Councils, road contractors and owners of steep orchards need to mow banks where a person can't safely walk behind a machine. They want a tracked lawn mower steered by radio from level ground. The operator must be able to change the cutting height from the transmitter, because banks hide stones and stumps. It works in wet grass, dust and rain, and is rinsed with a hose. It travels on a small trailer.

We expect to sell 400 a year. Dealers will ask about €7,500, so works cost should stay near €3,500, with no more than €15,000 of tooling.

Dealers already service one 224 cc vertical-shaft petrol engine, and it must be used. Its shaft is 25.4 × 61.9 mm with a 3/8-24 end thread. Its foot has a 60 mm pilot and three M8 holes on a 203 mm circle.

The maker is a regional farm-machinery firm with machining, sheet-metal, welding, finishing and assembly departments. Its suppliers offer castings, forgings, plastics, rubber, heat treatment and electronics.

| Need | Target or limit |
|---|---|
| Cutting width | 550 mm |
| Cutting height | 20 to 160 mm or wider |
| Slope, in every direction, where the ground grips | 45° |
| Speed on level ground | at least 3.5 km/h |
| Length × width × height | at most 1,050 × 1,050 × 600 mm |
| Mass | at most 170 kg |
| Electrical system | 24 V, rated load 1,600 W |
| Blade-tip speed | at most 95 m/s |
| Thrown objects | pass a test to ISO 5395 practice |
| Radio range | 200 m |
| Rain and hose rinsing | no loss of function |

The designer's answer:

**What a 45° bank asks**

The parts add up to about 153 kg, a weight of 1,501 N. At 45° the slope pulls with 1,061 N. With rolling resistance taken as a tenth of the load on the ground, the tracks must push 1,167 N. At the 170 kg limit it would be 1,297 N. On a side slope most of the weight rests on the lower track and a bump can put all of it there, so each track's frame must carry the whole machine.

**Where the cutter goes**

A cutter ahead of the tracks would mow before they flatten the grass. But the tracks are 768 mm long, and with a 550 mm cutter in front the machine passes 1,300 mm. The limit is 1,050, so the cutter hangs between the tracks.

The engine could stay on the frame and drive the blades by belt, but that belt would have to follow the deck through its whole height range. I put the engine on the deck, with the cutter straight on its crankshaft. The price is a heavier lift and a centre of mass that rises with the deck.

**Driving the tracks from a moving engine**

A shaft or belt from the engine to the tracks meets the same problem. A generator on the deck needs only flexible leads, so the tracks get electric gearmotors.

If the motors drove a ground-level wheel, they would lie in the deck's space. I raise each sprocket to 256 mm and offset the motor another 62 mm upward. The barrel's underside is then at 318 − 56 = 262 mm, above the deck's highest top face at 252 mm.

**Track drive**

The bought rubber track has thirty links of 60 mm. Ten teeth give a pitch radius of 95.5 mm.

- **Need:** 1,167 / 2 × 0.0955 = 56 N m a side.
- **Motor:** a 600 W brushless motor with a 30:1 gearbox is rated at 53 N m, 5% short of that, with 80 N m peak. The peak gives 1,675 N at the tracks, which covers a 170 kg machine on short climbs.
- **Speed:** 111 rpm × 0.6 m = 67 m/min, or 4.0 km/h.
- **Shaft:** peak pull of 838 N plus two strands with an assumed 600 N preload is about 2.0 kN. It acts 34 mm beyond the shoulder of the 20 mm shaft: 69 N m, or 88 MPa in bending. The supplier must confirm the gearbox bearings for this overhang, and the shaft's fatigue strength with torque, shoulder and keyway counted.
- **Holding:** spring-applied brakes close when power goes. At 45° each must hold 1,061 / 2 × 0.0955 = 51 N m at its sprocket; the supplier has yet to state their torque.

The sprockets are 12 mm wear plate welded to turned hubs. Idlers and rollers are turned aluminium, each on two 6203 bearings. A tight idler sees about 2 × 1.44 = 2.9 kN, so 1.45 kN a bearing. A side push of 1,061 N at the 65 mm rim adds 1,061 × 65 / 32 = 2.2 kN to one of them: 3.6 kN against a static rating near 4.7 kN. Side shocks could exceed that and are to be tested. M10 bolts slide the end axles in slots with 58 mm of travel to fit and tension the track.

**Frame**

The track's centre lies 89 mm outside the side plate. The machine's whole weight there twists the joint with 1,501 × 0.089 = 134 N m. An open channel is weak in twist, so a floor closes the root of the 4 mm S355 track beam into a box. Two posts and a rail behind each side plate take the moments of beam and gearmotor. I estimate 130 MPa at peak drive torque, to be checked with strain gauges.

Cast side frames would look tidier, but patterns would consume much of the tooling money. At 400 a year, laser-cut plate, sawn tube and a welding jig suit the cost aim. Tabs and slots locate track beams, deck lugs and actuator anchors. The frame is powder coated after welding.

**Deck lift**

Four 145 mm cranks carry the deck as a parallelogram, so it stays level. They turn from 38.4° below horizontal to 33.5° above: 145 × (sin 38.4° + sin 33.5°) = 170 mm of travel, for cuts from 10 to 180 mm.

The actuators push 59 mm from the pivots. On level ground their force must be at most 2.5 times the deck's weight anywhere in the travel; on a 45° bank it rises to 3.1 times. For 55 kg that is 1,670 N, against 3,000 N from two catalogue actuators. They use 69 of their 70 mm stroke, and their self-locking screws hold the height. A cross tube ties the front cranks together; tie rods drive the rear ones. Pivots run in bronze bushes.

**Cutter among stones**

A rigid bar is cheaper, but a stump would stop the crankshaft dead. Two swinging blades can fold back. At 2,800 rpm the tips run at 0.275 × 293 = 81 m/s.

Each blade weighs about 0.245 kg with its centre near 212 mm radius, so it pulls with about 4.5 kN. A hardened sleeve spigot, 14 mm across, takes this on 4 mm of the disc's thickness, at 80 MPa bearing pressure. Blades are 42CrMo4 at 42 HRC, tough rather than very hard. Their screw heads stay above the cutting plane.

The deck is 3 mm steel with a 5 mm engine plate between two square tubes. I estimate its lowest mode at 62 Hz, against 47 Hz engine speed; a first deck must confirm it. Skirts close the sides and rubber flaps the ends.

**Electric power**

The drives draw 60 A, or 1,440 W. Lift, lamps, fan and contactor add about 145 W. A 1,000 W generator turns at 2,800 × 96 / 60 = 4,480 rpm by V-belt. It covers level mowing, which takes 150 N × 1.11 m/s = 167 W at the tracks and 145 W elsewhere, even if half the drive power is lost. The battery adds what climbs need.

Lithium cells would save weight. Two lead blocks weigh only 13.6 kg and cost less, and the mass limit allows them.

Drivers, fuses, contactor and control board sit on one aluminium plate in the rear housing and are wired on the bench. The aerial stands outside the steel lid. The stop button drops the drive contactor, which lets the brakes close, and earths the ignition.

**Leads that follow the deck**

Engine and generator leads hang in loops long enough for the lowest cut. They are tied to saddles on the generator cover, so terminals take no pull.

Hung from the rear housing's grommet alone, the generator's loop could come within about 2 mm of the right gearmotor, and a lead rubbed bare there could start a fire. A hook welded to the bulkhead therefore holds these leads about 50 mm behind the motor. From the hook to the saddle they are about 190 mm long, and the deck's travel asks for at most 167 mm in a straight line.

**Assembly and service**

The frame is welded in a jig and coated. Wheels, electrics and gearmotors go in first, then the cranks. The deck, complete with engine and cutter, is raised into the frame from below and hung on four bolts. Tracks, hood and lid follow. The belt is tensioned from above with only the generator cover off.

**Check against the brief**

- **Cutting width:** met, 2 × (150 + 125) = 550 mm.
- **Cutting height:** met, 10 to 180 mm.
- **Slope:** missed nose uphill, and on long climbs backwards. By my estimate it tips there at 39° with the deck raised and 45° with it lowered, so a tilt sensor stops the climb at 30°. Across the slope and nose downhill the estimate gives 50°, to be proved on a tilt table. Backing up such a bank takes 56 N m a side against the gearmotors' rated 53, so only short climbs are covered. Long ones need more torque or a machine of about 145 kg; which of the two has to be worked out, and motor heat is to be tested. Stronger motors at the same speed would draw 1,440 × 56 / 53 = 1,520 W, which with the other 145 W breaks the 1,600 W limit, so more torque must come from the gearbox. At 33:1 the same motors would give 53 × 33 / 30 = 58 N m, enough for 160 kg, and still reach 4.0 × 30 / 33 = 3.6 km/h; the supplier must confirm such a gearbox. Grip and engine lubrication at that angle are to be tested. To reach 45° nose uphill, the rear idlers must move back on longer beams and tracks until the machine stands beyond that angle with its deck raised; how far has to be worked out from the measured centre of mass. The added weight, the blade brake's included, must be counted when the gearmotors are settled, since their present rating leaves none to spare. The longer track wraps less of the sprocket, so it must be tested for jumping teeth before the tilt limit rises.
- **Speed:** met, 4.0 km/h.
- **Size:** met, 915 × 930 × 524 mm, lamps and lid included.
- **Mass:** not yet shown. It is about 153 kg without leads and fuel, which leaves 17 kg for them, the blade brake and the longer tracks. Their weight must be added up; the first machine will be weighed.
- **Electrical system:** about 1,585 W at 24 V without the blade brake's coil; the total with it must still be checked against 1,600 W. Long climbs drain the battery by 1,585 − 1,000 = 585 W; how long it lasts has to be worked out before release.
- **Tip speed:** met, 81 m/s.
- **Thrown objects, radio range, dust, rain and rinsing:** to be tested. The housing's fan filters are IP54, good for splashes but not for a hose jet, so they first need covers that keep a jet out.
- **Engine interface:** met, with 25.4 mm bores over the 61.9 mm shaft, a 3/8-24 end bolt, a 60.5 mm pilot hole and three M8 screws on a 203 mm circle.
- **Cost and tooling:** not costed; both must be priced against €3,500 and €15,000 before release. Sheet and tube construction, lead batteries and catalogue actuators serve them.

Other trade-offs remain. There is no blade brake, and I expect the cutter to run on for about 10 s. Pulley and blade hub fill the crankshaft, so a spring-applied brake on the blade disc, closed by every stop command, must be added; its torque has to be worked out and tested in wet grass, and its coil has only 15 W left under the 1,600 W limit. The tracks flatten grass outside the cut, so passes must overlap. There is no suspension. The generator's lead loop still needs a chafe check at every deck height, on the level and on a bank.

The model below still lacks the blade brake, the longer tracks, the fan filters' covers and the higher gear reduction or lower weight for long climbs. I won't release it until all four are in.

design.py (build123d, millimetres) builds the pieces and their assembly, and ends with product, the parts list, where each made piece names the folder of its shop programs. Its other words: bodies: what moves as one, the first standing still; joins: how the copies of a body hold; joints: a tree, each at 0 in the pose drawn; loops: pins that close a linkage; couples: gears, screws, belts and cables; rolls: how it runs on the floor; cables: drawn only; order: each copy with the way it comes from, and how far; show: about six seconds of the product at work; along: threaded on before the wire is fixed; yearly: how many are made in a year; spec: the ratings, loads, sizes and flows of such a product; drives: what moves each axis. Part 1 of 4:

FILE: design.py
"""Tracked radio-controlled slope mower: 224 cc engine, 550 mm cut, two brushless track drives, powered deck lift."""
from math import acos, asin, atan, atan2, cos, degrees, dist, hypot, radians, sin, sqrt, tan

from build123d import *


# x runs to the rear, the left side is -y. Sizes named _Y are distances from the centre plane.
SIDES = (-1, 1)
UP, DOWN, AHEAD, BACK = (0, 0, 1), (0, 0, -1), (-1, 0, 0), (1, 0, 0)
CLEAR = {3: 3.4, 4: 4.5, 5: 5.5, 6: 6.6, 8: 9, 10: 11}
SNUG = {8: 8.2, 10: 10.2}
END_PLAY, SIDE_PLAY, PRESS, WELD_GAP, LEAD_IN = 0.3, 1, 0.05, 0.3, 0.5  # side play: between two weldments
SKIN, SHEET, PLATE, STOUT, THICK, LEVER = 1.5, 2, 3, 4, 5, 6
SUNK_HEAD = 2.24  # an ISO 10642 head, in thread diameters


def polar(r, angle, about=(0, 0)):
    return about[0] + r * cos(radians(angle)), about[1] + r * sin(radians(angle))


# Body
WALL_Y = 297
BODY_Y = WALL_Y + STOUT
NOSE_X, TAIL_X, TOP_Z, CHIN_Z, KEEL_Z = -405, 495, 520, 243, 105
KEEL_X = (-212, 315)
SHOULDER_X, SHOULDER_R, TAIL_Z, HEEL_Z = 388, 30, (283, 430), 153
ROOF_SLOPE = atan((TOP_Z - TAIL_Z[1]) / (TAIL_X - SHOULDER_X))
SILL_Z, PILLAR_X = 290, (-90, -52)
RAIL_X, RAIL_W, RAIL_H, TUBE_WALL, SQUARE = (-376, 80), 20, 30, 2, 25
RAIL_Y = WALL_Y - RAIL_W
CROSS_MEMBER, REAR_TIE_Z, VENT_D = (-362, 275), 185, 4
# Two posts and a rail behind each side plate take the track's and the gearmotor's moments
FRONT_POST_Z, REAR_POST_Z, REAR_POST_W, MOTOR_RAIL_Z = (108, 284), (108, 370), 40, 196
BUMPER_HOLE, BUMPER_D, CORD_HOLE = (-332, 270), 13, (27, 507)
RIB_X, RIB_W, GUSSET_X, GUSSET = (-197, 275), 8, RAIL_X[1], (58, 150)  # the gusset stands in line with the front post
HOOK, WALL_HOOKS = (26, 12, 14), ((135, 420), (-62, 410))
LEAD_HOOK = (200, 348)  # on the bulkhead's front: keeps the generator's leads off the right gearmotor

# Hood
HOOD_CENTRE, HOOD_R, HOOD_END_X, HOOD_FLAT_X, HOOD_LIP_Z, HOOD_BEND = (29, -277), 800, -40, -392, 265, 2
# The skin rests on the side plates' edges. The flanges drop 1.8 clear between them, guided by the bevelled heads of their rivet nuts;
# the screws draw the plates' slender arches onto these heads, which takes up the weldments' scatter with about 240 N a mm
RIVET_NUT, HOOD_PLAY = (9, 11, 13, 1.5), 0.3  # hole, length, head's diameter and height
FLANGE_Y = WALL_Y - HOOD_PLAY - RIVET_NUT[3] - PLATE
FLANGE_W, WINDOW_DROP, MESH_T, HOOD_RAIL = 28, 36, 0.6, (20, 12)
CENTRE_VENTS = ((-382, -349, 32), (-302, -270, 45), (-220, -185, 58))
SIDE_VENTS = (((-381, 85), (-341, 85), (-305, 177), (-335, 170)),
              ((-295, 101), (-256, 98), (-208, 210), (-250, 207)),
              ((-216, 116), (-175, 110), (-85, 262), (-150, 258)))
LAMP_Y, LAMP_Z, LAMP_D, LAMP_T, LAMP_SCREW = 165, 332, 80, 8, 24


def on_hood(x, drop=0):
    """The point at x that lies `drop` under the hood's outer face."""
    return x, HOOD_CENTRE[1] + sqrt((HOOD_R - drop) ** 2 - (x - HOOD_CENTRE[0]) ** 2)


def hood_slope(x):
    return asin((HOOD_CENTRE[0] - x) / HOOD_R)


HOOD_SCREWS = [on_hood(x, 16) for x in (-70, -212, -344)] + [(NOSE_X + 12, z) for z in (367, 290)]
HOOD_HOOK = on_hood(-280, 22)

# Tracks: 150 x 60 x 30 links
TRACK_Y, TRACK_W, LINKS = 390, 150, 30
TRACK_RIB, TRACK_BAND, TREAD, TRACK_CORD, HORN = 5, 9, 11, 11, 17
IDLER_R, ROLLER_R, RIM_W, HUB_D, HUB_W = 65, 55, 22, 52, 44
GROUND = TRACK_RIB + TRACK_BAND + TREAD
AXLE_Z, ROLLER_Z = GROUND + IDLER_R, GROUND + ROLLER_R
BEAM_X, AXLE_SPAN = -12, 294
SPROCKET, TEETH, ROOT_R, TOOTH_H, SPROCKET_T = (175, 256), 10, 84.5, 11, 12  # 60 pitch at the track's cord
BEARING_BORE, BEARING_D, BEARING_W, RING_D, SHOULDER_D = 17, 40, 12, 24.4, 22  # bearing 6203-2RS
JOURNAL_D, SEAT_D = BEARING_BORE + 0.01, BEARING_D - 0.02  # k5 and N7; shoulders and spacers locate the rings both ways

# Track beams and tensioners
BEAM_HALF, BEAM_TOP_Z, BEAM_TOP_HALF, BEAM_EAR_R, BEAM_END = 40, 130, 298, 30, 338
BEAM_INSIDE = 2 * (BEAM_HALF - STOUT)  # welded 0.3 wider, and drawn as the axle bolts close it
BEAM_FLOOR_Z, BEAM_TABS, BEAM_TAB = 109, (-150, 150), (40, 3.5)  # the floor closes the beam's root to a box
AXLE_L = BEAM_INSIDE - 1  # short, so that the bolts clamp spacers and inner rings
AXLE_SLOT, WHEEL_SLOT_W, ROLLER_SLOT_L, IDLER_SLOT_X = (250, 308), 40, 136, 182
LUG_X, LUG_SIZE, TENSION_OUT, BRACKET_W, BRACKET_REACH = 200, 36, 22, 30, 30
AXLE_THREAD, AXLE_TAP, SPACER_BORE = 10, 22, 17.25
WHEELS = [(s, e) for s in SIDES for e in (-1, 1)] + [(s, 0) for s in SIDES]
CHEEKS = [(s, e, f) for s, e in WHEELS for f in SIDES]
TENSIONERS = [c for c in CHEEKS if c[1]]

# Gearmotors: offset spur gearbox, 20 mm shaft with a DIN 6885 key
MOTOR_RISE, MOTOR_R, NOSE_R, GEARCASE_T, MOTOR_L, BRAKE_L = 62, 53, (30, 58), 42, 68, 28
MOTOR_SCREWS = [(k * x, y) for x, y in ((72, 46), (42, -28)) for k in SIDES]
DRIVE_D, DRIVE_KEY, SPROCKET_HUB = 20, (6, 32), (44, 38, 40)
HUB_END = TRACK_Y + SPROCKET_T / 2 - WALL_Y
HUB_START = HUB_END - SPROCKET_HUB[2]

# Deck lift: a parallelogram of four cranks
PIVOT_X, PIVOT_Z = (-287, -47), 275
ARM_L, ARM_ANGLE, PIN_R, PIN_ANGLE, TUBE_R, TUBE_ANGLE = 145, 18, 59, 106, 95, 114
ARM_END, LEVER_PIN, LEVER_TOP = polar(ARM_L, ARM_ANGLE), polar(PIN_R, PIN_ANGLE), polar(TUBE_R, TUBE_ANGLE)
LEVER_HEEL = polar(52, 128)
TUBE_D, BOSS_D, BOSS_L, BUSH_D, BUSH_L, BUSH_FLANGE, PIVOT_D = 22, 26, 80, 20, 14, 2, 16
PIVOT_L, PIVOT_HEAD, PIVOT_TAP, PIVOT_PLAY = BOSS_L + 2 * (BUSH_FLANGE + SIDE_PLAY) + RAIL_W, (24, 6), 18, 0.15  # head: flats, height
BOSS_Y = RAIL_Y - SIDE_PLAY - BUSH_FLANGE
ACTUATOR_Y, ANCHOR, EYE_D, EYE_W, FORK_W = 270, (-74, 312), 12, 23, 25
PIN_D, FORK_HOLE = EYE_D - 0.2, EYE_D + 0.2  # loose enough for the cranks' side play
CHEEK_Y, LEVER_Y, CRANK_Y = ACTUATOR_Y + FORK_W / 2, ACTUATOR_Y - FORK_W / 2 - LEVER, 198
ANCHOR_FOOT_X, ANCHOR_FOOT_Y, ANCHOR_LUG_Y = (-10, 24), (249, WALL_Y), (ACTUATOR_Y - FORK_W / 2 - STOUT, CHEEK_Y)
ANCHOR_TAB, ANCHOR_GRIP, CLIP = (18, 3.5), FORK_W + 2 * STOUT + 0.5, (9, 18.5, 1.1)  # DIN 6799 clip: groove, outside, thickness
TUBE_END = CHEEK_Y + LEVER + 2
SPACER_D, SPACER_L, BALL_W, ROD_END_L = 16, 14, 12, 36
TIE_Y = CRANK_Y + LEVER + SPACER_L + BALL_W / 2
LEVER_BOLT_Y, LEVER_BOLT_HEAD, LEVER_BOLT_END, LEVER_BOLT_THREAD = CHEEK_Y + LEVER + SIDE_PLAY, (17, 5), 25, 15
LEVER_BOLT_L = LEVER_BOLT_Y - TIE_Y - BALL_W / 2 + LEVER_BOLT_END
HANGER_H, HANGER_D, HANGER_L, ACCESS_D = 103, 16, BUSH_FLANGE + LEVER + 2 * SIDE_PLAY, 14
HANGER_Y, LUG_FOOT, LUG_TAB = CRANK_Y - SIDE_PLAY - LEVER, 68, (30, 2.5)
CRANKS = [(s, x) for x in PIVOT_X for s in SIDES]

# Deck and cutter, measured from the crankshaft on the deck's top face
CUT_D, CUT_HEIGHTS, BLADE_DROP = 550, (10, 180), 72
DECK_X, DECK_Z = -30, PIVOT_Z + ARM_END[1] - HANGER_H
DECK_R, DECK_DEPTH, DECK_LIP, OUTLET_Y = 288, 77, 45, 140  # the clippings leave at the rear, under a flap
DECK_FRONT, DECK_REAR = -316, 310  # each flap hangs further from the blades than it can bend
LUGS = [(x + ARM_END[0] - DECK_X, s * (HANGER_Y + LEVER / 2)) for s, x in CRANKS]
FLAP_Z, FLAP_T, STRIP_W = -33, 4, 20
FLAP_DROP, FLAP_HEAD = DECK_DEPTH + FLAP_Z, STRIP_W / 2 + 2
FRONT_FLAP = (DECK_R, 7, [k * 130 for k in range(-2, 3)])  # half width, leaves, screws
REAR_FLAP = (OUTLET_Y, 3, [-95, 95])
ENGINE_PLATE = (234, 300)  # between two beams, which keep the deck's lowest mode above the engine's speed
ENGINE_SCREWS, PILOT_D = [polar(101.5, a) for a in (60, 180, 300)], 60  # 8 inch bolt circle of vertical-shaft engines
CRANK_D, CRANK_L, CRANK_KEY, CRANK_BOLT = 25.4, 61.9, (6.35, 46), 9.525  # 1 x 2-7/16 inch crankshaft, 1/4 inch key, 3/8-24 UNF
CRANK_WASHER = (38, 6, 1.5)  # diameter, thickness, spigot
EXHAUST, TAILPIPE_D, TAILPIPE_WALL, TAILPIPE_R, TAILPIPE_LEG, TAILPIPE_SCREW = (-195, 116, 60), 25, 1.5, 50, 38, 8
PULLEY_Z, PULLEY_W, PULLEY_D = -26, 20, (100, 64)
GROOVE, GROOVE_ANGLE, BELT_H = (9.7, 11), (38, 34), 8  # ISO 4183 grooves for an XPZ belt
GENERATOR_X, GENERATOR_D, GENERATOR_KEY, GENERATOR_SLIDE = 220, 14, (5, 16), 15  # slides that far in to fit the belt, and out to tension it
GENERATOR_FOOT, SLIDE_W = (104, 116), 208
GENERATOR_SCREWS, SLIDE_BOLTS = [[(i * x, j * y) for i in SIDES for j in SIDES] for x, y in ((40, 48), (23, 92))]
DISC_Z, DISC_T, DISC_R, BLADE_HUB = -59, 5, 172, (44, 38)
BLADE_PIVOT, BLADE_T, BLADE_W, BLADE_EYE, BLADE_CRANK = 150, 4, 46, 20, (32, 56)
EDGE_X, EDGE_Y, BEVEL, EDGE_LAND, WING_X, WING_L, WING_ANGLE = 62, -35, 25, 0.5, (70, 112), 18, 25
BLADE_Z, SPIGOT_D, SLEEVE_FLANGE = DISC_Z - END_PLAY - BLADE_T, 14, (30, 4)
GUARD_X, GUARD_Y, GUARD_DEPTH = (-60, 274), (59, 79), 33
GUARD_STUDS = [(x, s * 71) for x in (-40, 260) for s in SIDES]
COVER_X, COVER_Y, COVER_H, COVER_FOOT, COVER_SCREW, SADDLE = (155, 300), 110, 215, 22, (44, 12), (290, 75)
ENGINE_SADDLE, SADDLE_SIZE = (COVER_X[0], -85, 165), (10, 22, 9)  # on the cover's front wall, for the engine's leads
COVER_SCREWS = [(sum(COVER_X) / 2 + k * COVER_SCREW[0], s * (COVER_Y + COVER_SCREW[1])) for k in SIDES for s in SIDES]

# Rear housing. The panel's buttons stand back between the side plates
BULKHEAD_X, FLOOR_Z, FLOOR_END_X, REAR_X, REAR_Z = 305, 247, 440, 468, (268, 450)
INSIDE_X = BULKHEAD_X + SHEET
LID_LIP, LID_PLAY, LID_GAP, SEAL = 28, 0.5, 2, (10, 3)  # the lid squeezes the seal from 3 to 2
LID_FRONT_SCREW, LID_REAR_SCREWS = (0, 503), [(s * 200, 437) for s in SIDES]
ANTENNA, ANTENNA_D = (436, 140), 12
FAN, FAN_SIZE, FAN_T, FAN_PITCH, FILTER_T = (406, 373), 92, 25, 82.5, 4  # 92 mm fan
FAN_SCREWS = [(FAN[0] + i * FAN_PITCH / 2, FAN[1] + j * FAN_PITCH / 2) for i in SIDES for j in SIDES]
SOCKET, SOCKET_PITCH, SOCKET_T = (393, 461), 42, 3
SOCKET_SCREWS = [(SOCKET[0] + k * SOCKET_PITCH / 2, SOCKET[1]) for k in SIDES]
PANEL_Z, PANEL_D = 350, 22  # IEC 60947-5-1 panel holes
PANEL = {"Key switch": -140, "Lamp switch": -70, "Stop button": 0, "Charge lamp": 70, "Voltmeter": 140}
BATTERY_X, BATTERY, BATTERY_PLAY, STUD_L = 388, (77, 181, 170), 1.5, 200
BATTERY_TOP, CLAMP_Y = FLOOR_Z + SHEET + BATTERY[2], BATTERY[1] + 12
DRAINS, DRAIN_D = [(BATTERY_X, s * (WALL_Y - 20)) for s in SIDES], 8
GROMMET_Y, GROMMET_Z, GROMMET_D = 258, 458, 40
GROMMET_WAYS = ((0, 10, 9), (-10, 3, 7), (10, 3, 7), (-11, -6, 5), (11, -6, 5), (-4, -12, 5), (4, -12, 5))  # y, z, cable
# The electrics are screwed to one plate and wired on the bench. All that is switched or plugged lies above the batteries or beside them
MOUNT_Y, MOUNT_Z, MOUNT_SCREWS = (172, 230, 288), (256, 412, 430, 516), [(-40, 454), (-182, 300), (182, 300)]
BOARD_AT, BOARD, BOARD_T, SPACER_H, SPACER_HOLE = (0, 468), (160, 90), 1.6, 14, 4.2
BOARD_HOLES = [(x, j * (BOARD[1] / 2 - 5)) for x in (5 - BOARD[0] / 2, 8.5, BOARD[0] / 2 - 5) for j in SIDES]
BOARD_SPOTS = [(BOARD_AT[0] + y, BOARD_AT[1] + z) for y, z in BOARD_HOLES]
BOARD_PORTS = {"supply": (-60, 37), "lift": (-29, 37), "lamps": (-4, 37), "engine": (24, 37), "stop": (47, 37), "contactor": (61, 37),
               "left driver": (-20, -38), "receiver": (-40, -38), "panel": (-4, -38), "fan": (-58, -38), "right driver": (40, -38), "tilt": (37, -25.5)}
TERMINAL_H, PLUG_L = 14, 10  # an M6 stud takes two lugs at most
UNIT_KINDS = {  # size, studs, keyed sockets with their width
    "Motor driver": ((90, 150, 34), [(-20, 62), (0, 62)], [(14, 38, 26), (22, 62, 14), (-18, 38, 16)]),
    "Breaker": ((66, 36, 22), [(-20, 0), (20, 0)], []),
    "Contactor": ((70, 44, 22), [(-18, 8), (18, 8)], [(0, -12, 12)]),
    "Bus bar": ((104, 22, 12), [(x, 0) for x in (-27, -9, 9, 27)], []),
    "Generator fuse": ((68, 24, 16), [(-15, 0), (15, 0)], []),
    "Fuse block": ((56, 28, 22), [], [(x, -6, 12) for x in (16, 0, -16)]),
    "Receiver": ((48, 28, 14), [], [(-12, 0, 12), (12, 0, 9)]),
    "Tilt sensor": ((44, 30, 16), [], [(0, 0, 12)]),
}
UNITS = {"Motor driver-1": (-238, 337), "Motor driver-2": (238, 337), "Breaker-1": (-122, 463), "Contactor-1": (122, 478), "Bus bar-1": (-140, 499),
         "Bus bar-2": (140, 430), "Generator fuse-1": (-150, 429), "Fuse block-1": (-192, 463), "Receiver-1": (195, 498), "Tilt sensor-1": (195, 463)}


def kind_of(copy):
    return copy.rsplit("-", 1)[0]


def unit_screws(kind):
    """A unit's two tapped holes, on its longer axis."""
    width, height, _ = UNIT_KINDS[kind][0]
    return [(k * (width / 2 - 8), 0) if width > height else (0, k * (height / 2 - 8)) for k in SIDES]


def roof(rise, front, rear):
    """The line that runs `rise` above the side plates' top edges, over their shoulder, from x = front to x = rear."""
    knee = SHOULDER_X + rise * tan(ROOF_SLOPE / 2)
    return [(front, TOP_Z + rise), (knee, TOP_Z + rise), (rear, TOP_Z + rise - (rear - knee) * tan(ROOF_SLOPE))]


UNIT_SCREWS = [(y + dy, z + dz) for copy, (y, z) in UNITS.items() for dy, dz in unit_screws(kind_of(copy))]

# Standard parts
HEX = {4: (7, 2.8, 3.2, 5), 6: (10, 4, 5.2, 7), 8: (13, 5.3, 6.8, 9.2), 10: (16, 6.4, 8.4, 11.4)}  # flats, head, nut, lock nut
WASHER = {8: (8.4, 16, 1.6), 10: (10.5, 20, 2)}
WIDE_WASHER, PIVOT_WASHER = {6: (6.6, 22, 2), 8: (9, 28, 3)}, (10.5, 25, 4)
BUTTON = {3: (5.6, 2.4), 4: (7.6, 2.2), 5: (9.5, 2.75), 6: (10.5, 3.3), 10: (17.5, 5.5)}
CLINCH = {5: (6.4, 8.7, 2), 6: (8.7, 11, 4)}  # hole, body, height
WELD_NUT = (10.5, 14, 6.5)  # DIN 929 M8: hole, flats, height
BASE = (Align.CENTER, Align.CENTER, Align.MIN)
HUNG = (Align.CENTER, Align.CENTER, Align.MAX)


# ---------------------------------------------------------------- sketch helpers

def outline(*corners, plane=Plane.XY):
    """A polygon; a corner's third number is its radius."""
    with BuildSketch(plane) as sketch:
        with BuildLine():
            Polyline(*[c[:2] for c in corners], close=True)
        make_face()
        for c in corners:
            if len(c) > 2:
                fillet(sketch.vertices().sort_by_distance((*c[:2], 0))[0], c[2])
    return sketch.sketch


def fold(points, thickness, radius, plane):
    """The section of a bent sheet, from its middle line; one inner radius, or one for each bend."""
    radii = radius if isinstance(radius, tuple) else [radius] * (len(points) - 2)
    with BuildSketch(plane) as sketch:
        with BuildLine():
            FilletPolyline(*points, radius=[r + thickness / 2 for r in radii])
        trace(line_width=thickness)
    return sketch.sketch


def tangents(circles):
    """The outward direction of each straight of a band that runs anticlockwise round (centre, radius) pairs."""
    return [degrees(atan2(b[1] - a[1], b[0] - a[0]) - acos((ra - rb) / dist(a, b)))
            for (a, ra), (b, rb) in zip(circles, circles[1:] + circles[:1])]


def band(*circles, grow=0, plane=Plane.XY):
    """The face that a taut band round the circles encloses."""
    ways = tangents(circles)
    with BuildSketch(plane) as sketch:
        with BuildLine():
            for k, (centre, r) in enumerate(circles):
                after, r_after = circles[(k + 1) % len(circles)]
                wrap = (ways[k] - ways[k - 1]) % 360
                ThreePointArc(*[polar(r + grow, ways[k] - wrap * share, centre) for share in (1, 0.5, 0)])
                Line(polar(r + grow, ways[k], centre), polar(r_after + grow, ways[k], after))
        make_face()
    return sketch.sketch


def rim(shape, z, radius):
    """The circular edges of that radius at that height."""
    return [e for e in shape.edges().filter_by(GeomType.CIRCLE) if abs(e.radius - radius) < 0.01 and abs(e.arc_center.Z - z) < 0.01]


def keyway_depth(bore, key):
    """From the axis to the floor of a hub's keyway."""
    return bore / 2 + key / 2 - 0.2


# ---------------------------------------------------------------- frame

def side_profile():
    """A side plate's outline with its four windows and the holes that both sides have."""
    slope, edge = hood_slope(HOOD_FLAT_X), NOSE_X + SKIN + 0.5
    nose, crown = polar(HOOD_R - SKIN, 90 + degrees(slope), HOOD_CENTRE), on_hood(HOOD_END_X + 1, SKIN)
    tip = (edge, nose[1] - (nose[0] - edge) * tan(slope))
    front, rear = PILLAR_X
    motor = (SPROCKET[0], SPROCKET[1] + MOTOR_RISE)
    with BuildSketch() as front_window:
        with BuildLine():
            brow, cheek = on_hood(-132, WINDOW_DROP), on_hood(-374, WINDOW_DROP)
            RadiusArc(cheek, brow, HOOD_R - WINDOW_DROP)
            RadiusArc(brow, (front, 438), -50)
            Polyline((front, 438), (front, SILL_Z), (-338, SILL_Z))
            RadiusArc((-338, SILL_Z), (cheek[0], 321), -42)
            Line((cheek[0], 321), cheek)
        make_face()
        fillet(front_window.vertices(), 5)
    with BuildSketch() as middle_windows:
        with BuildLine():
            Line((rear, 404), (rear, 462))
            RadiusArc((rear, 462), (-26, 484), 24)
            Polyline((-26, 484), (-16, 493), (72, 493), (116, 395), (81, 351))
            RadiusArc((81, 351), (rear, 404), -200)
        make_face()
        with BuildLine():
            Polyline((85, SILL_Z), (rear, SILL_Z), (rear, 362))
            RadiusArc((rear, 362), (85, SILL_Z), 170)
        make_face()
        fillet(middle_windows.vertices(), 4)
    with BuildSketch() as sketch:
        with BuildLine():
            Polyline(nose, tip, (edge, CHIN_Z), (KEEL_X[0], CHIN_Z), (KEEL_X[0], KEEL_Z), (KEEL_X[1], KEEL_Z), (KEEL_X[1], HEEL_Z),
                     (TAIL_X, TAIL_Z[0]), (TAIL_X, TAIL_Z[1]), (SHOULDER_X, TOP_Z), (crown[0], TOP_Z), crown)
            RadiusArc(crown, nose, SKIN - HOOD_R)
        make_face()
        for corner, r in ((tip, 4), ((edge, CHIN_Z), 25), ((KEEL_X[0], CHIN_Z), 40), ((KEEL_X[0], KEEL_Z), 4), ((KEEL_X[1], KEEL_Z), 4),
                          ((KEEL_X[1], HEEL_Z), 20), ((TAIL_X, TAIL_Z[0]), 25), ((TAIL_X, TAIL_Z[1]), 25), ((SHOULDER_X, TOP_Z), SHOULDER_R)):
            fillet(sketch.vertices().sort_by_distance((*corner, 0))[0], r)
        add([front_window.sketch, middle_windows.sketch], mode=Mode.SUBTRACT)
        add(outline((294, 489, 6), (155, 489, 26), (155, 438, 26), (272, 379, 18), (294, 390, 14)), mode=Mode.SUBTRACT)
        add(band((SPROCKET, NOSE_R[0]), (motor, NOSE_R[1]), grow=0.5), mode=Mode.SUBTRACT)
        for spots, d in ((HOOD_SCREWS, CLEAR[6]), ([(x, PIVOT_Z) for x in PIVOT_X], CLEAR[10]), ([BUMPER_HOLE], BUMPER_D), ([CORD_HOLE], CLEAR[6]),
                         ([(SPROCKET[0] + x, SPROCKET[1] + z) for x, z in MOTOR_SCREWS], CLEAR[8]), ([crank_point(PIVOT_X[1], ARM_END)], ACCESS_D),
                         ([FAN], FAN_SIZE - 6), (FAN_SCREWS, CLEAR[4])):
            with Locations(*spots):
                Circle(d / 2, mode=Mode.SUBTRACT)
        with Locations(*[(BEAM_X + x, BEAM_TOP_Z - STOUT / 2) for x in BEAM_TABS]):
            Rectangle(BEAM_TAB[0] + WELD_GAP, STOUT + WELD_GAP, mode=Mode.SUBTRACT)
    return sketch.sketch


def make_left_side_plate():
    with BuildPart() as part:
        extrude(side_profile(), STOUT, dir=UP)
        with Locations(SOCKET):
            Hole(PANEL_D / 2 + 0.25)
        with Locations(*SOCKET_SCREWS):
            Hole(CLEAR[4] / 2)
    return part.part


def make_right_side_plate():
    with BuildPart() as part:  # the cooling air leaves by a second filter
        extrude(side_profile(), STOUT, dir=UP)
    return part.part


def box_tube(length, width, height):
    with BuildPart() as part:
        with BuildSketch(Plane.YZ):
            RectangleRounded(width, height, TUBE_WALL + 1)
            RectangleRounded(width - 2 * TUBE_WALL, height - 2 * TUBE_WALL, 1, mode=Mode.SUBTRACT)
        extrude(amount=length)
    return part.part


RAIL_HOLES = [(x - RAIL_X[0], z - PIVOT_Z, d) for x, z, d in (*[(x, PIVOT_Z, PIVOT_D) for x in PIVOT_X], (*BUMPER_HOLE, BUMPER_D))]


def make_side_rail():
    with BuildPart() as part:
        add(box_tube(RAIL_X[1] - RAIL_X[0], RAIL_W, RAIL_H))
        for x, z, d in RAIL_HOLES:
            with Locations(Plane.XZ), Locations((x, z)):
                Hole(d / 2)
    return part.part


def make_top_rail():
    return box_tube(BULKHEAD_X - SHEET - 2 - HOOD_END_X - 1, SQUARE, SQUARE)


def closed_tube(half, width=SQUARE, height=SQUARE):
    """A tube that is welded shut at both ends, with its vent underneath."""
    with BuildPart() as part:
        add(box_tube(2 * half, width, height))
        with Locations((half, 0, -height / 2)):
            Cylinder(VENT_D / 2, 2 * TUBE_WALL + 1, mode=Mode.SUBTRACT)
    return part.part


def make_cross_member():
    return closed_tube(RAIL_Y)


def make_rear_tie():
    return closed_tube(WALL_Y)


def make_front_post():
    return box_tube(FRONT_POST_Z[1] - FRONT_POST_Z[0], RAIL_W, RAIL_H)


def make_rear_post():
    return box_tube(REAR_POST_Z[1] - REAR_POST_Z[0], RAIL_W, REAR_POST_W)


def make_motor_rail():
    return closed_tube((BULKHEAD_X - REAR_POST_W - RAIL_X[1] - RAIL_H) / 2, RAIL_W, RAIL_H)


def make_cable_hook():
    (reach, width, height), middle = HOOK, SHEET / 2
    with BuildPart() as part:
        extrude(fold([(middle, height), (middle, middle), (reach - middle, middle), (reach - middle, height)], SHEET, SHEET, Plane.XZ), width / 2, both=True)
    return part.part


def beam_side(top, plane=Plane.XY):
    """The side of a track beam about the axles' line: round ears, two axle slots and the roller's hole."""
    with BuildSketch(plane) as sketch:
        SlotOverall(2 * BEAM_END, 2 * BEAM_EAR_R)
        Rectangle(2 * BEAM_TOP_HALF, top, align=(Align.CENTER, Align.MIN))
        with Locations(*[(e * sum(AXLE_SLOT) / 2, 0) for e in SIDES]):
            SlotCenterToCenter(AXLE_SLOT[1] - AXLE_SLOT[0], CLEAR[AXLE_THREAD], mode=Mode.SUBTRACT)
        with Locations((0, ROLLER_Z - AXLE_Z)):
            Circle(CLEAR[AXLE_THREAD] / 2, mode=Mode.SUBTRACT)
    return sketch.sketch


def make_track_beam():
    top, inner, middle = BEAM_TOP_Z - AXLE_Z, TRACK_Y - BODY_Y, STOUT / 2
    with BuildPart() as part:
        extrude(fold([(inner, top - middle), (middle - BEAM_HALF, top - middle), (middle - BEAM_HALF, -BEAM_EAR_R)], STOUT, STOUT, Plane.YZ), BEAM_END + 1, both=True)
        extrude(beam_side(top + 1, Plane.XZ), inner + 1, both=True, mode=Mode.INTERSECT)
        with BuildSketch(Plane.XY.offset(top)):
            SlotOverall(ROLLER_SLOT_L, WHEEL_SLOT_W)
            with Locations(*[(e * BEAM_END, 0) for e in SIDES]):
                SlotOverall(2 * (BEAM_END - IDLER_SLOT_X), WHEEL_SLOT_W)
        extrude(amount=-STOUT, mode=Mode.SUBTRACT)
        with Locations(*[(x, inner, top) for x in BEAM_TABS]):  # tabs that locate it in the side plate
            Box(*BEAM_TAB, STOUT, align=(Align.CENTER, Align.MIN, Align.MAX))
    return part.part


BEAM_FLOOR_X = (KEEL_X[0], BEAM_X + BEAM_TOP_HALF)


def make_beam_floor():
    with BuildPart() as part:
        with BuildSketch():
            RectangleRounded(BEAM_FLOOR_X[1] - BEAM_FLOOR_X[0], TRACK_Y - BEAM_HALF - BODY_Y, 2)
        extrude(amount=PLATE)
    return part.part


def make_beam_cheek():
    with BuildPart() as part:
        extrude(beam_side(BEAM_TOP_Z - STOUT - AXLE_Z), STOUT)
    return part.part


def make_gusset():
    with BuildPart() as part:
        extrude(outline((0, 0), (GUSSET[0], 0), (GUSSET[0], RIB_W), (RIB_W, GUSSET[1]), (0, GUSSET[1])), STOUT)
    return part.part


def make_rib():
    with BuildPart() as part:
        extrude(outline((0, 0), (RIB_W, 0), (RIB_W, SILL_Z - BEAM_TOP_Z, 4), (0, SILL_Z - BEAM_TOP_Z)), STOUT)
    return part.part


def make_tension_lug():
    half = LUG_SIZE / 2
    with BuildPart() as part:
        extrude(outline((0, -half), (LUG_SIZE - 1, -half, 4), (LUG_SIZE - 1, half, 4), (0, half)), LEVER)
        with Locations((TENSION_OUT, 0)):
            Hole(CLEAR[10] / 2)
    return part.part


def make_anchor_foot():
    (front, rear), (inner, outer) = ANCHOR_FOOT_X, ANCHOR_FOOT_Y
    with BuildPart() as part:  # lies on the rail and against the side plate; its slots set the fork's width
        with BuildSketch():
            RectangleRounded(rear - front, outer - inner, 2)
            with Locations(*[(0, y + STOUT / 2 - (inner + outer) / 2) for y in ANCHOR_LUG_Y]):
                Rectangle(ANCHOR_TAB[0] + WELD_GAP, STOUT + WELD_GAP, mode=Mode.SUBTRACT)
        extrude(amount=STOUT)
    return part.part


def make_anchor_lug():
    foot, (front, rear) = SILL_Z + STOUT - ANCHOR[1], ANCHOR_FOOT_X
    with BuildPart() as part:
        with BuildSketch():
            add(outline((front - 0.5, foot), (rear - 2, foot), (10, 11, 9), (front - 0.5, 11, 9)))
            with Locations(((front + rear) / 2, foot)):
                Rectangle(ANCHOR_TAB[0], 2 * ANCHOR_TAB[1])
        extrude(amount=STOUT, dir=UP)
        Hole(FORK_HOLE / 2)
    return part.part


# ---------------------------------------------------------------- hood

def make_hood():
    middle = SKIN / 2
    slope = hood_slope(HOOD_FLAT_X)
    start = polar(HOOD_R - middle, 90 + degrees(slope), HOOD_CENTRE)
    end = polar(HOOD_R - middle, 90 + degrees(hood_slope(HOOD_END_X)), HOOD_CENTRE)
    corner = (NOSE_X + middle, start[1] - (start[0] - NOSE_X - middle) * tan(slope))
    vents = [((a, -y), (b, -y), (b, y), (a, y)) for a, b, y in CENTRE_VENTS] + [[(x, s * y) for x, y in vent] for vent in SIDE_VENTS for s in SIDES]
    with BuildPart() as part:
        with BuildSketch(Plane.XZ):
            with BuildLine():
                FilletPolyline((corner[0], HOOD_LIP_Z), corner, start, radius=HOOD_BEND + middle)
                RadiusArc(start, end, HOOD_R - middle)
            trace(line_width=SKIN)
        extrude(amount=BODY_Y, both=True)
        for vent in vents:
            x = sum(p[0] for p in vent) / 4
            tilt = hood_slope(x)
            face = Plane((x, 0, on_hood(x)[1]), (cos(tilt), 0, sin(tilt)), (-sin(tilt), 0, cos(tilt)))
            extrude(outline(*[((u - x) / cos(tilt), y, 3) for u, y in vent], plane=face), 8, both=True, mode=Mode.SUBTRACT)
        with BuildSketch(Plane.YZ.offset(NOSE_X)):
            with Locations(*[(s * LAMP_Y, LAMP_Z) for s in SIDES]):
                Circle(8)
                with GridLocations(2 * LAMP_SCREW, 0, 2, 1):
                    Circle(CLEAR[4] / 2)
        extrude(amount=SKIN, mode=Mode.SUBTRACT)
    return part.part


def make_hood_flange():
    front, back, foot = NOSE_X + SKIN, HOOD_END_X - 5, HOOD_LIP_Z + 10
    with BuildPart() as part:
        with BuildSketch() as sketch:
            with BuildLine():
                knee = on_hood(front + 22, FLANGE_W)
                Polyline(knee, (knee[0], foot), (front, foot), on_hood(front, SKIN))
                RadiusArc(on_hood(front, SKIN), on_hood(back, SKIN), HOOD_R - SKIN)
                Line(on_hood(back, SKIN), on_hood(back, FLANGE_W))
                RadiusArc(on_hood(back, FLANGE_W), knee, FLANGE_W - HOOD_R)
            make_face()
            fillet(sketch.vertices(), 4)
        extrude(amount=PLATE, dir=UP)
        with Locations(*HOOD_SCREWS):
            Hole(RIVET_NUT[0] / 2)
    return part.part


def make_hood_rail():
    width, depth = HOOD_RAIL
    with BuildPart() as part:  # stiffens the hood's rear edge
        extrude(fold([(-width / 2, -SKIN / 2), ((width - SKIN) / 2, -SKIN / 2), ((width - SKIN) / 2, -depth)], SKIN, HOOD_BEND, Plane.XZ), FLANGE_Y, both=True)
    return part.part


def make_vent_mesh():
    drop = SKIN + MESH_T / 2
    with BuildPart() as part:
        with BuildSketch(Plane.XZ):
            with BuildLine():
                RadiusArc(on_hood(HOOD_FLAT_X + 4, drop), on_hood(HOOD_END_X - 30, drop), HOOD_R - drop)
            trace(line_width=MESH_T)
        extrude(amount=WALL_Y - 22, both=True)
    return part.part


def make_lamp_body():
    with BuildPart() as part:
        Cylinder(LAMP_D / 2, LAMP_T, align=BASE)
        fillet(rim(part, LAMP_T, LAMP_D / 2), 2)
        Cylinder(7, 10, align=HUNG)
        with GridLocations(2 * LAMP_SCREW, 0, 2, 1):
            Cylinder(2, LAMP_T - 1, align=BASE, mode=Mode.SUBTRACT)
    return part.part


def make_lamp_lens():
    r = LAMP_D / 2 - 4
    with BuildPart() as part:
        with BuildSketch(Plane.XZ):
            with BuildLine():
                Polyline((0, 6), (0, 0), (r, 0), (r, 1.5))
                TangentArc((0, 6), (r, 1.5), tangent=(1, 0))
            make_face()
        revolve(axis=Axis.Z)
        Cone(11, 6, 6.8, align=BASE)  # a facet over each of the seven LEDs
        with PolarLocations(22, 6):
            Cone(10.5, 6, 5.8, align=BASE)
    return part.part


# ---------------------------------------------------------------- rear housing

def make_bulkhead():
    with BuildPart() as part:
        extrude(outline((-WALL_Y, FLOOR_Z), (WALL_Y, FLOOR_Z), (WALL_Y, TOP_Z), (-WALL_Y, TOP_Z)), SHEET)
        for spots, d in (([(s * GROMMET_Y, GROMMET_Z) for s in SIDES], GROMMET_D), (MOUNT_SCREWS, CLEAR[6]), ([LID_FRONT_SCREW], CLINCH[5][0])):
            with Locations(*spots):
                Hole(d / 2)
    return part.part


def sunk_hole(d, thickness):
    """The room for a countersunk screw that comes from below."""
    head, bore = SUNK_HEAD * d / 2, CLEAR[d] / 2
    with BuildPart() as part:
        Cone(head, bore, head - bore, align=BASE)
        Cylinder(bore, thickness, align=BASE)
    return part.part


def make_mounting_plate():
    (inner, neck, outer), (foot, arch, shoulder, top) = MOUNT_Y, MOUNT_Z
    half = [(inner, arch, 10), (inner, foot, 5), (outer, foot, 5), (outer, shoulder, 5), (neck, shoulder, 5), (neck, top, 5)]
    with BuildPart() as part:  # also spreads the drivers' heat
        extrude(outline(*half, *[(-y, z, r) for y, z, r in reversed(half)]), PLATE, dir=UP)
        for spots, d in ((MOUNT_SCREWS, CLINCH[5][0]), (BOARD_SPOTS, SPACER_HOLE), ([LID_FRONT_SCREW], 11)):
            with Locations(*spots):
                Hole(d / 2)
        with Locations(*UNIT_SCREWS):
            add(sunk_hole(4, PLATE), mode=Mode.SUBTRACT)
    return part.part


def make_rear_tray():
    floor, wall = FLOOR_Z + SHEET / 2, REAR_X - SHEET / 2
    with BuildPart() as part:
        extrude(fold([(INSIDE_X, floor), (FLOOR_END_X, floor), (wall, REAR_Z[0]), (wall, REAR_Z[1])], SHEET, SHEET, Plane.XZ), WALL_Y, both=True)
        with BuildSketch(Plane.YZ.offset(REAR_X)):
            with Locations(*[(y, PANEL_Z) for y in PANEL.values()]):
                Circle(PANEL_D / 2 + 0.25)
            with Locations(*LID_REAR_SCREWS):
                Circle(CLINCH[5][0] / 2)
        extrude(amount=-SHEET, mode=Mode.SUBTRACT)
        with BuildSketch(Plane.XY.offset(FLOOR_Z)):
            with Locations(*[(BATTERY_X, s * CLAMP_Y) for s in SIDES]):
                Circle(CLEAR[6] / 2)
            with Locations(*DRAINS):
                Circle(DRAIN_D / 2)
        extrude(amount=SHEET, mode=Mode.SUBTRACT)
    return part.part


EAVES = (INSIDE_X + 1, REAR_X - 3)


def on_roof(x, y):
    """On the lid's sloping outer face, pointing away from it."""
    return aim(xyz(roof(LID_GAP + SHEET, INSIDE_X, x)[-1], y), (sin(ROOF_SLOPE), 0, cos(ROOF_SLOPE)), (0, 1, 0))


def make_rear_lid():
    rise, shoulder = LID_GAP + SHEET / 2, SHOULDER_R + LID_GAP
    front, rear = BULKHEAD_X - LID_PLAY - SHEET / 2, REAR_X + LID_PLAY + SHEET / 2
    line = roof(rise, front, rear)
    with BuildPart() as part:  # the roof lies over the side plates; the lips go between them, over bulkhead and rear wall
        extrude(fold([(front, line[0][1] - LID_LIP), *line, (rear, line[-1][1] - LID_LIP)], SHEET, (SHEET, shoulder, SHEET), Plane.XZ), BODY_Y, both=True)
        for y in (s * (WALL_Y - SIDE_PLAY + LID_LIP) for s in SIDES):
            with Locations(Pos(EAVES[0] - LID_LIP, y, TOP_Z), on_roof(EAVES[1], y) * Pos(0, -LID_LIP, 0)):
                Box(2 * LID_LIP, 2 * LID_LIP, 2 * LID_LIP, mode=Mode.SUBTRACT)
        for x, spots in ((front, [LID_FRONT_SCREW]), (rear, LID_REAR_SCREWS)):
            with BuildSketch(Plane.YZ.offset(x)):
                with Locations(*spots):
                    Circle(CLEAR[6] / 2)
            extrude(amount=SHEET, both=True, mode=Mode.SUBTRACT)
        with Locations(on_roof(*ANTENNA)):
            Cylinder(ANTENNA_D / 2 + 0.25, 3 * SHEET, mode=Mode.SUBTRACT)
    return part.part


def make_lid_seal():
    width, thickness = SEAL
    with BuildPart() as part:
        extrude(fold(roof(LID_GAP - thickness / 2, EAVES[0], EAVES[1] - 1), thickness, SHOULDER_R + LID_GAP - thickness, Plane.XZ), width / 2, both=True)
    return part.part


def make_battery_frame():
    with BuildPart() as part:
        with BuildSketch():
            RectangleRounded(BATTERY[0] + 18, 2 * CLAMP_Y + 24, 4)
            RectangleRounded(BATTERY[0] + BATTERY_PLAY, 2 * BATTERY[1] + BATTERY_PLAY, 3, mode=Mode.SUBTRACT)
            with GridLocations(0, 2 * CLAMP_Y, 1, 2):
                Circle(CLEAR[6] / 2, mode=Mode.SUBTRACT)
        extrude(amount=LEVER)
    return part.part


def make_battery_clamp():
    with BuildPart() as part:
        with BuildSketch():
            RectangleRounded(20, 2 * CLAMP_Y + 24, 4)
            with GridLocations(0, 2 * CLAMP_Y, 1, 2):
                Circle(CLEAR[6] / 2, mode=Mode.SUBTRACT)
        extrude(amount=LEVER)
    return part.part


def make_control_board():
    with BuildPart() as part:
        with BuildSketch():
            RectangleRounded(*BOARD, 3)
            with Locations(*BOARD_HOLES):
                Circle(1.6, mode=Mode.SUBTRACT)
        extrude(amount=BOARD_T)
    return part.part


# ---------------------------------------------------------------- undercarriage

TRACK_WHEELS = (((BEAM_X - AXLE_SPAN, AXLE_Z), IDLER_R), ((BEAM_X + AXLE_SPAN, AXLE_Z), IDLER_R), (SPROCKET, ROOT_R))


def track_stations(shift):
    """One plane a link on the face that the wheels run on, counted from the sprocket's top tooth: x along the track, z outward."""
    ways, legs = tangents(TRACK_WHEELS), []
    for k, (centre, r) in enumerate(TRACK_WHEELS):
        after, r_after = TRACK_WHEELS[(k + 1) % 3]
        wrap = (ways[k] - ways[k - 1]) % 360
        legs.append((radians(wrap) * (r + TRACK_CORD), centre, r, ways[k - 1], wrap))
        legs.append((dist(polar(r, ways[k], centre), polar(r_after, ways[k], after)), centre, r, ways[k], 0))
    length = sum(leg[0] for leg in legs)
    start = sum(leg[0] for leg in legs[:4]) + radians((90 - ways[1]) % 360) * (ROOT_R + TRACK_CORD)
    planes = []
    for link in range(LINKS):
        run = (start + (link + shift) * length / LINKS) % length
        for size, centre, r, angle, wrap in legs:
            if run <= size:
                break
            run -= size
        angle += wrap * run / size
        x, z = polar(0 if wrap else run, angle + 90, polar(r, angle, centre))
        (tx, tz), (nx, nz) = polar(1, angle + 90), polar(1, angle)
        planes.append(Plane((x, 0, z), (tx, 0, tz), (nx, 0, nz)))
    return planes


def make_track():
    back, gap, edge = TRACK_RIB + TRACK_BAND, RIM_W / 2 + 1, TRACK_W / 2 - 0.5
    sole = Plane.XY.offset(back - 3)
    with BuildPart() as horn:
        extrude(outline((10, gap), (10, gap + 16), (-10, gap + 16), (-10, gap), plane=Plane.XY.offset(-TRACK_RIB - 2)), HORN + TRACK_RIB + 2, taper=9)
    with BuildPart() as link:
        extrude(outline((13, 6), (13, edge), (-13, edge), (-13, 6), plane=sole), TREAD + 4, taper=18)  # cross-shaped tread block
        extrude(outline((21, 27), (21, 52), (-21, 52), (-21, 27), plane=sole), TREAD + 4, taper=16)
        extrude(outline((edge + 1, back), (edge + 1, GROUND + 2), (edge - 12, GROUND + 2), plane=Plane.YZ), 14, both=True, mode=Mode.SUBTRACT)
        add(horn.part.mirror(Plane.XY))
        mirror(about=Plane.XZ)
    with BuildPart() as part:
        extrude(band(*TRACK_WHEELS, grow=back, plane=Plane.XZ), TRACK_W / 2, both=True)
        extrude(band(*TRACK_WHEELS, grow=TRACK_RIB, plane=Plane.XZ), TRACK_W / 2, both=True, mode=Mode.SUBTRACT)
        with BuildSketch(Plane.XZ):
            add(band(*TRACK_WHEELS, grow=TRACK_RIB + 1))
            add(band(*TRACK_WHEELS), mode=Mode.SUBTRACT)
        extrude(amount=RIM_W / 2, both=True)
        with BuildSketch(Plane.XZ):  # the mould's parting line
            add(band(*TRACK_WHEELS, grow=back + 0.6))
            add(band(*TRACK_WHEELS, grow=back - 1), mode=Mode.SUBTRACT)
        extrude(amount=1, both=True)
        with Locations(*track_stations(0)), Locations((0, 0, back)):  # a seam between each two links
            Box(2, TRACK_W + 2, 2, mode=Mode.SUBTRACT)
        with Locations(*track_stations(0)):  # pockets for the sprocket's teeth
            Box(27, SPROCKET_T + 2, 2 * TOOTH_H + 1, mode=Mode.SUBTRACT)
        with Locations(*track_stations(0.5)):
            add(link.part)
        extrude(band(*TRACK_WHEELS, grow=GROUND, plane=Plane.XZ), TRACK_W, both=True, mode=Mode.INTERSECT)
    return part.part


def wheel(radius):
    """An idler or roller: it runs between the track's horns, on two bearings that stop against a shoulder."""
    seat, half = HUB_W / 2 - BEARING_W, HUB_W / 2
    side = [(BEARING_D / 2 - 3, seat), (SEAT_D / 2, seat), (SEAT_D / 2, half - LEAD_IN), (SEAT_D / 2 + LEAD_IN, half), (HUB_D / 2 - 1, half),
            (HUB_D / 2, half - 1), (HUB_D / 2, 15), (radius - 2, RIM_W / 2), (radius, RIM_W / 2 - 2)]
    with BuildPart() as part:
        revolve(outline(*side, *[(r, -z) for r, z in reversed(side)], plane=Plane.XZ), Axis.Z)
    return part.part


def make_idler():
    return wheel(IDLER_R)


def make_roller():
    return wheel(ROLLER_R)


def make_axle():
    with BuildPart() as part:
        Cylinder(JOURNAL_D / 2, AXLE_L)
        chamfer(part.edges().filter_by(GeomType.CIRCLE), LEAD_IN)
        Cylinder(SHOULDER_D / 2, HUB_W - 2 * BEARING_W)
        Cylinder((AXLE_THREAD - 1.5) / 2, AXLE_L, mode=Mode.SUBTRACT)
        with Locations(*[(0, 0, e * (AXLE_L - AXLE_TAP) / 2) for e in SIDES]):
            Cylinder(AXLE_THREAD / 2, AXLE_TAP, mode=Mode.SUBTRACT)
    return part.part


def sleeve(outside, bore, length):
    with BuildPart() as part:
        Cylinder(outside / 2, length, align=BASE)
        Hole(bore / 2)
        chamfer(rim(part, 0, outside / 2) + rim(part, length, outside / 2), 0.3)
    return part.part


def make_axle_spacer():
    return sleeve(SHOULDER_D, SPACER_BORE, (BEAM_INSIDE - HUB_W) / 2)


def make_tension_bracket():
    middle = STOUT / 2
    with BuildPart() as part:
        extrude(fold([(-14, middle), (BRACKET_REACH - middle, middle), (BRACKET_REACH - middle, LUG_SIZE - 1)], STOUT, STOUT, Plane.XZ), BRACKET_W / 2, both=True)
        Hole(CLEAR[AXLE_THREAD] / 2)
        with Locations(Plane.YZ), Locations((0, TENSION_OUT)):
            Cylinder(CLEAR[10] / 2, 2 * BRACKET_REACH + 2, mode=Mode.SUBTRACT)
    return part.part


def make_sprocket():
    with BuildPart() as part:
        with BuildSketch():
            Circle(ROOT_R)
            with PolarLocations(0, TEETH, 90):
                add(outline((ROOT_R - 3, -13), (ROOT_R + TOOTH_H, -6, 3), (ROOT_R + TOOTH_H, 6, 3), (ROOT_R - 3, 13)))
            Circle((SPROCKET_HUB[1] + WELD_GAP) / 2, mode=Mode.SUBTRACT)
            with PolarLocations(53, 3, 110):
                Circle(21, mode=Mode.SUBTRACT)
        extrude(amount=SPROCKET_T)
    return part.part


def hub(outside, spigot, length, step, bore, key):
    """A keyed hub with a spigot at its top for the plate that is welded to it."""
    with BuildPart() as part:
        Cylinder(outside / 2, length - step, align=BASE)
        Cylinder(spigot / 2, length, align=BASE)
        Hole(bore / 2)
        chamfer(rim(part, 0, bore / 2) + rim(part, length, bore / 2) + rim(part, 0, outside / 2) + rim(part, length, spigot / 2), LEAD_IN)
        Box(keyway_depth(bore, key), key, length, align=(Align.MIN, Align.CENTER, Align.MIN), mode=Mode.SUBTRACT)
    return part.part


def make_sprocket_hub():
    return hub(*SPROCKET_HUB, SPROCKET_T, DRIVE_D, DRIVE_KEY[0])


def make_key(size, length):
    with BuildPart() as part:
        with BuildSketch(Plane.YZ):
            SlotOverall(length, size, rotation=90)
        extrude(amount=size)
    return part.part


def key_floor(shaft, size):
    """From the axis to the floor of a shaft's keyseat."""
    return shaft / 2 - size / 2 - 0.4


def rotor(r, z0, z1, play=0):
    """What turns inside a bought unit and locates its shaft; with play, the room that it turns in."""
    with BuildPart() as part:
        with Locations((0, 0, z0 - play)):
            Cylinder(r + play, z1 - z0 + 2 * play, align=BASE)
    return part.part


OUTPUT_GEAR, CRANK_WEB, MAGNET_ROTOR, RUNNING_PLAY = (36, -34, -18), (40, 45, 65), (36, 35, 105), 0.1


def make_gearcase():
    motor = (0, MOTOR_RISE)
    with BuildPart() as part:
        extrude(band(((0, 0), NOSE_R[0] + 12), (motor, NOSE_R[1] + 4)), GEARCASE_T, dir=DOWN)
        for spot in MOTOR_SCREWS:
            extrude(band((spot, 11), ((0, MOTOR_RISE / 2), 24)), 18, dir=DOWN)
        extrude(band(((0, 0), NOSE_R[0]), (motor, NOSE_R[1])), 14, dir=UP)
        fillet(part.faces().sort_by(Axis.Z)[-1].edges(), 5)
        Cylinder(24, HUB_START - 4, align=BASE)
        with Locations((0, 0, -20)):
            Cylinder(12.55, HUB_START + 20, align=BASE, mode=Mode.SUBTRACT)
        add(rotor(*OUTPUT_GEAR, RUNNING_PLAY), mode=Mode.SUBTRACT)
        with Locations(*MOTOR_SCREWS):
            Cylinder(4, 16, align=HUNG, mode=Mode.SUBTRACT)
    return part.part

def plug(width, height=9):
    """A keyed socket with its latched plug in it, standing on z = 0."""
    with BuildPart() as part:
        with Locations((0, 0, -2)):
            Box(width, height, PLUG_L - 2, align=BASE)
        Box(width - 3, height - 3, PLUG_L, align=BASE)
        with Locations((0, height / 2, 0)):
            Box(3, 3, PLUG_L - 2, align=BASE)
    return part.part


def make_gearmotor_stator():
    with BuildPart() as part:
        Cylinder(MOTOR_R - 2, MOTOR_L, align=HUNG)
        Cylinder(MOTOR_R + 3, 6, align=HUNG)
        with PolarLocations(MOTOR_R - 1, 4, 45):  # lugs of the tie screws
            Cylinder(5, MOTOR_L, align=HUNG)
        with PolarLocations(MOTOR_R - 2, 16, 11.25):  # cooling ribs
            Box(5, 2.5, MOTOR_L, align=HUNG)
    return part.part


MOTOR_PLUGS = ((-13, 24), (11, 14))  # phases; Hall sensors and brake


def make_brake_cover():
    with BuildPart() as part:
        Cylinder(MOTOR_R + 1, BRAKE_L, align=HUNG)
        fillet(rim(part, -BRAKE_L, MOTOR_R + 1), 8)
        with PolarLocations(MOTOR_R - 1, 4, 45):
            Cylinder(5, 10, align=HUNG)
        with Locations((-3, MOTOR_R - 4, -11)):  # terminal box
            Box(48, 14, 18)
        for x, width in MOTOR_PLUGS:
            with Locations(Plane((x, MOTOR_R + 3, -11), BACK, (0, 1, 0))):
                add(plug(width, 12))
    return part.part


def make_gearmotor_shaft():
    with BuildPart() as part:
        add(rotor(*OUTPUT_GEAR))
        add(rotor(12.5, OUTPUT_GEAR[2], HUB_START))
        Cylinder(DRIVE_D / 2 - 0.01, HUB_END - 1, align=BASE)
        chamfer(part.edges().sort_by(Axis.Z)[-1], LEAD_IN)
        with Locations((key_floor(DRIVE_D, DRIVE_KEY[0]), 0, (HUB_START + HUB_END) / 2)):
            add(make_key(*DRIVE_KEY), mode=Mode.SUBTRACT)
        with Locations((0, 0, HUB_END - 1)):
            Cylinder(4, 20, align=HUNG, mode=Mode.SUBTRACT)
    return part.part


# ---------------------------------------------------------------- deck lift

def lever_plate(arms, holes):
    """A lever of one or more tapered arms, each round its (centre, radius) ends."""
    with BuildPart() as part:
        with BuildSketch() as sketch:
            for arm in arms:
                add(band(*arm))
            for spot, d in holes:
                with Locations(spot):
                    Circle(d / 2, mode=Mode.SUBTRACT)
        extrude(sketch.sketch, LEVER, dir=UP)
    return part.part


AT_BOSS, AT_ARM, AT_PIN, AT_TOP = ((0, 0), BOSS_D / 2 + 6), (ARM_END, 15), (LEVER_PIN, 14), (LEVER_TOP, TUBE_D / 2 + 6)
BOSS_HOLE, ARM_HOLE, PIN_HOLE, TOP_HOLE = ((0, 0), BOSS_D + WELD_GAP), (ARM_END, HANGER_D), (LEVER_PIN, FORK_HOLE), (LEVER_TOP, TUBE_D + WELD_GAP)


def make_front_crank():
    return lever_plate([(AT_BOSS, AT_ARM), (AT_BOSS, AT_PIN), (AT_BOSS, AT_TOP)], [BOSS_HOLE, ARM_HOLE, PIN_HOLE, TOP_HOLE])


def make_rear_crank():
    return lever_plate([(AT_BOSS, AT_ARM), (AT_BOSS, AT_PIN)], [BOSS_HOLE, ARM_HOLE, PIN_HOLE])


def make_lift_lever():
    return lever_plate([(AT_BOSS, AT_PIN), (AT_BOSS, AT_TOP)], [BOSS_HOLE, PIN_HOLE, TOP_HOLE])


def make_lever_cheek():
    return lever_plate([(AT_PIN, AT_TOP, (LEVER_HEEL, 13))], [PIN_HOLE, TOP_HOLE])


def make_cross_tube():
    with BuildPart() as part:
        Cylinder(TUBE_D / 2, 2 * TUBE_END)
        Hole(TUBE_D / 2 - TUBE_WALL)
    return part.part


def make_tube_plug():
    r = TUBE_D / 2 - TUBE_WALL
    with BuildPart() as part:
        Cylinder(TUBE_D / 2, 2.5, align=BASE)
        fillet(rim(part, 2.5, TUBE_D / 2), 1.5)
        Cylinder(r - 1, 12, align=HUNG)
        with Locations(*[(0, 0, -z) for z in (3, 6.5, 10)]):  # the ribs are 1 larger, and drawn as the tube folds them
            Cylinder(r + PRESS / 2, 2)
        Cylinder(r - 3, 12, align=HUNG, mode=Mode.SUBTRACT)
    return part.part


def make_crank_boss():
    with BuildPart() as part:
        Cylinder(BOSS_D / 2, BOSS_L, align=BASE)
        Hole(BUSH_D / 2)
        chamfer(part.edges().filter_by(GeomType.CIRCLE), LEAD_IN)
    return part.part


def flanged_bush(outside, bore, length, flange):
    with BuildPart() as part:
        Cylinder(flange / 2, BUSH_FLANGE, align=BASE)
        Cylinder(outside / 2, length, align=BASE)
        Hole(bore / 2)
        chamfer(rim(part, length, outside / 2) + rim(part, 0, bore / 2), 0.3)
    return part.part


def make_pivot_bush():
    return flanged_bush(BUSH_D + PRESS, PIVOT_D, BUSH_L, BOSS_D)


def make_hanger_bush():
    return flanged_bush(HANGER_D - 0.2, SNUG[8], HANGER_L, 22)


def make_pivot_pin():
    r = (PIVOT_D - PIVOT_PLAY) / 2
    with BuildPart() as part:  # lies in both walls of the rail and is screwed against the side plate
        add(hex_prism(*PIVOT_HEAD).mirror(Plane.XY))
        Cylinder(r, PIVOT_L, align=BASE)
        chamfer(rim(part, PIVOT_L, r), LEAD_IN)
        with Locations((0, 0, PIVOT_L)):
            Cylinder(5, PIVOT_TAP, align=HUNG, mode=Mode.SUBTRACT)
            Cylinder(4.25, PIVOT_TAP + 5, align=HUNG, mode=Mode.SUBTRACT)
        with Locations((0, 0, PIVOT_L - PIVOT_TAP - 5)):
            Cone(0, 4.25, 4.25 * tan(radians(20)), align=HUNG, mode=Mode.SUBTRACT)
    return part.part


def make_lever_bolt():
    shoulder = LEVER_BOLT_L - LEVER_BOLT_END
    with BuildPart() as part:  # the ram's pin; its shoulder clamps the tie rod's ball on the crank, and its head stays clear of the fork
        add(hex_prism(*LEVER_BOLT_HEAD).mirror(Plane.XY))
        Cylinder(PIN_D / 2, shoulder, align=BASE)
        Cylinder(4, LEVER_BOLT_L, align=BASE)
        chamfer(rim(part, shoulder, PIN_D / 2) + rim(part, LEVER_BOLT_L, 4), LEAD_IN)
    return part.part


def make_anchor_pin():
    groove, _, clip = CLIP
    with BuildPart() as part:
        Cylinder(9, 3, align=HUNG)
        Cylinder(PIN_D / 2, ANCHOR_GRIP + 4, align=BASE)
        chamfer(rim(part, ANCHOR_GRIP + 4, PIN_D / 2), 1)
        with Locations((0, 0, ANCHOR_GRIP)):
            add(make_ring(groove, EYE_D, clip + 0.05), mode=Mode.SUBTRACT)
    return part.part


def make_rod_spacer():
    spigot = (FORK_HOLE - WELD_GAP) / 2
    with BuildPart() as part:  # a tapped boss that is welded into the crank
        Cylinder(SPACER_D / 2, SPACER_L, align=HUNG)
        Cylinder(spigot, LEVER - 1, align=BASE)
        chamfer(rim(part, LEVER - 1, spigot) + rim(part, -SPACER_L, SPACER_D / 2), LEAD_IN)
        Hole(4)
    return part.part


def make_rod_end():
    with BuildPart() as part:  # ISO 12240-4, female M8
        Cylinder(12, 9)
        with BuildSketch(Plane.YZ.offset(10)):
            Circle(6.25)
        extrude(amount=ROD_END_L - 10)
        with BuildSketch(Plane.YZ.offset(ROD_END_L)):
            RegularPolygon(7, 6, major_radius=False)
        extrude(amount=-6)
        with BuildSketch(Plane.YZ.offset(ROD_END_L)):
            Circle(4)
        extrude(amount=-20, mode=Mode.SUBTRACT)
        Sphere(8.05, mode=Mode.SUBTRACT)
    return part.part


def make_rod_end_ball():
    with BuildPart() as part:
        Sphere(8)
        Box(20, 20, BALL_W, mode=Mode.INTERSECT)
        Hole(4.02)
    return part.part


def pin_reach(turn):
    """The actuator's length between its pins when the cranks have turned that far."""
    return dist(polar(PIN_R, PIN_ANGLE + turn, (PIVOT_X[0], PIVOT_Z)), ANCHOR)


LIFT_RANGE = [degrees(asin((h + BLADE_DROP + HANGER_H - PIVOT_Z) / ARM_L)) - ARM_ANGLE for h in CUT_HEIGHTS]
SHUT, STROKE, RAM_L, NUT_L = pin_reach(LIFT_RANGE[0]), 70, 134, 14  # 175 between its pins when shut: the catalogue's stroke + 105
CASE_Z, BARREL_END, CAP_L, CAN_RISE, COLLAR_L, CAN_L = (12, 38), 130, 10, 41, 8, 74
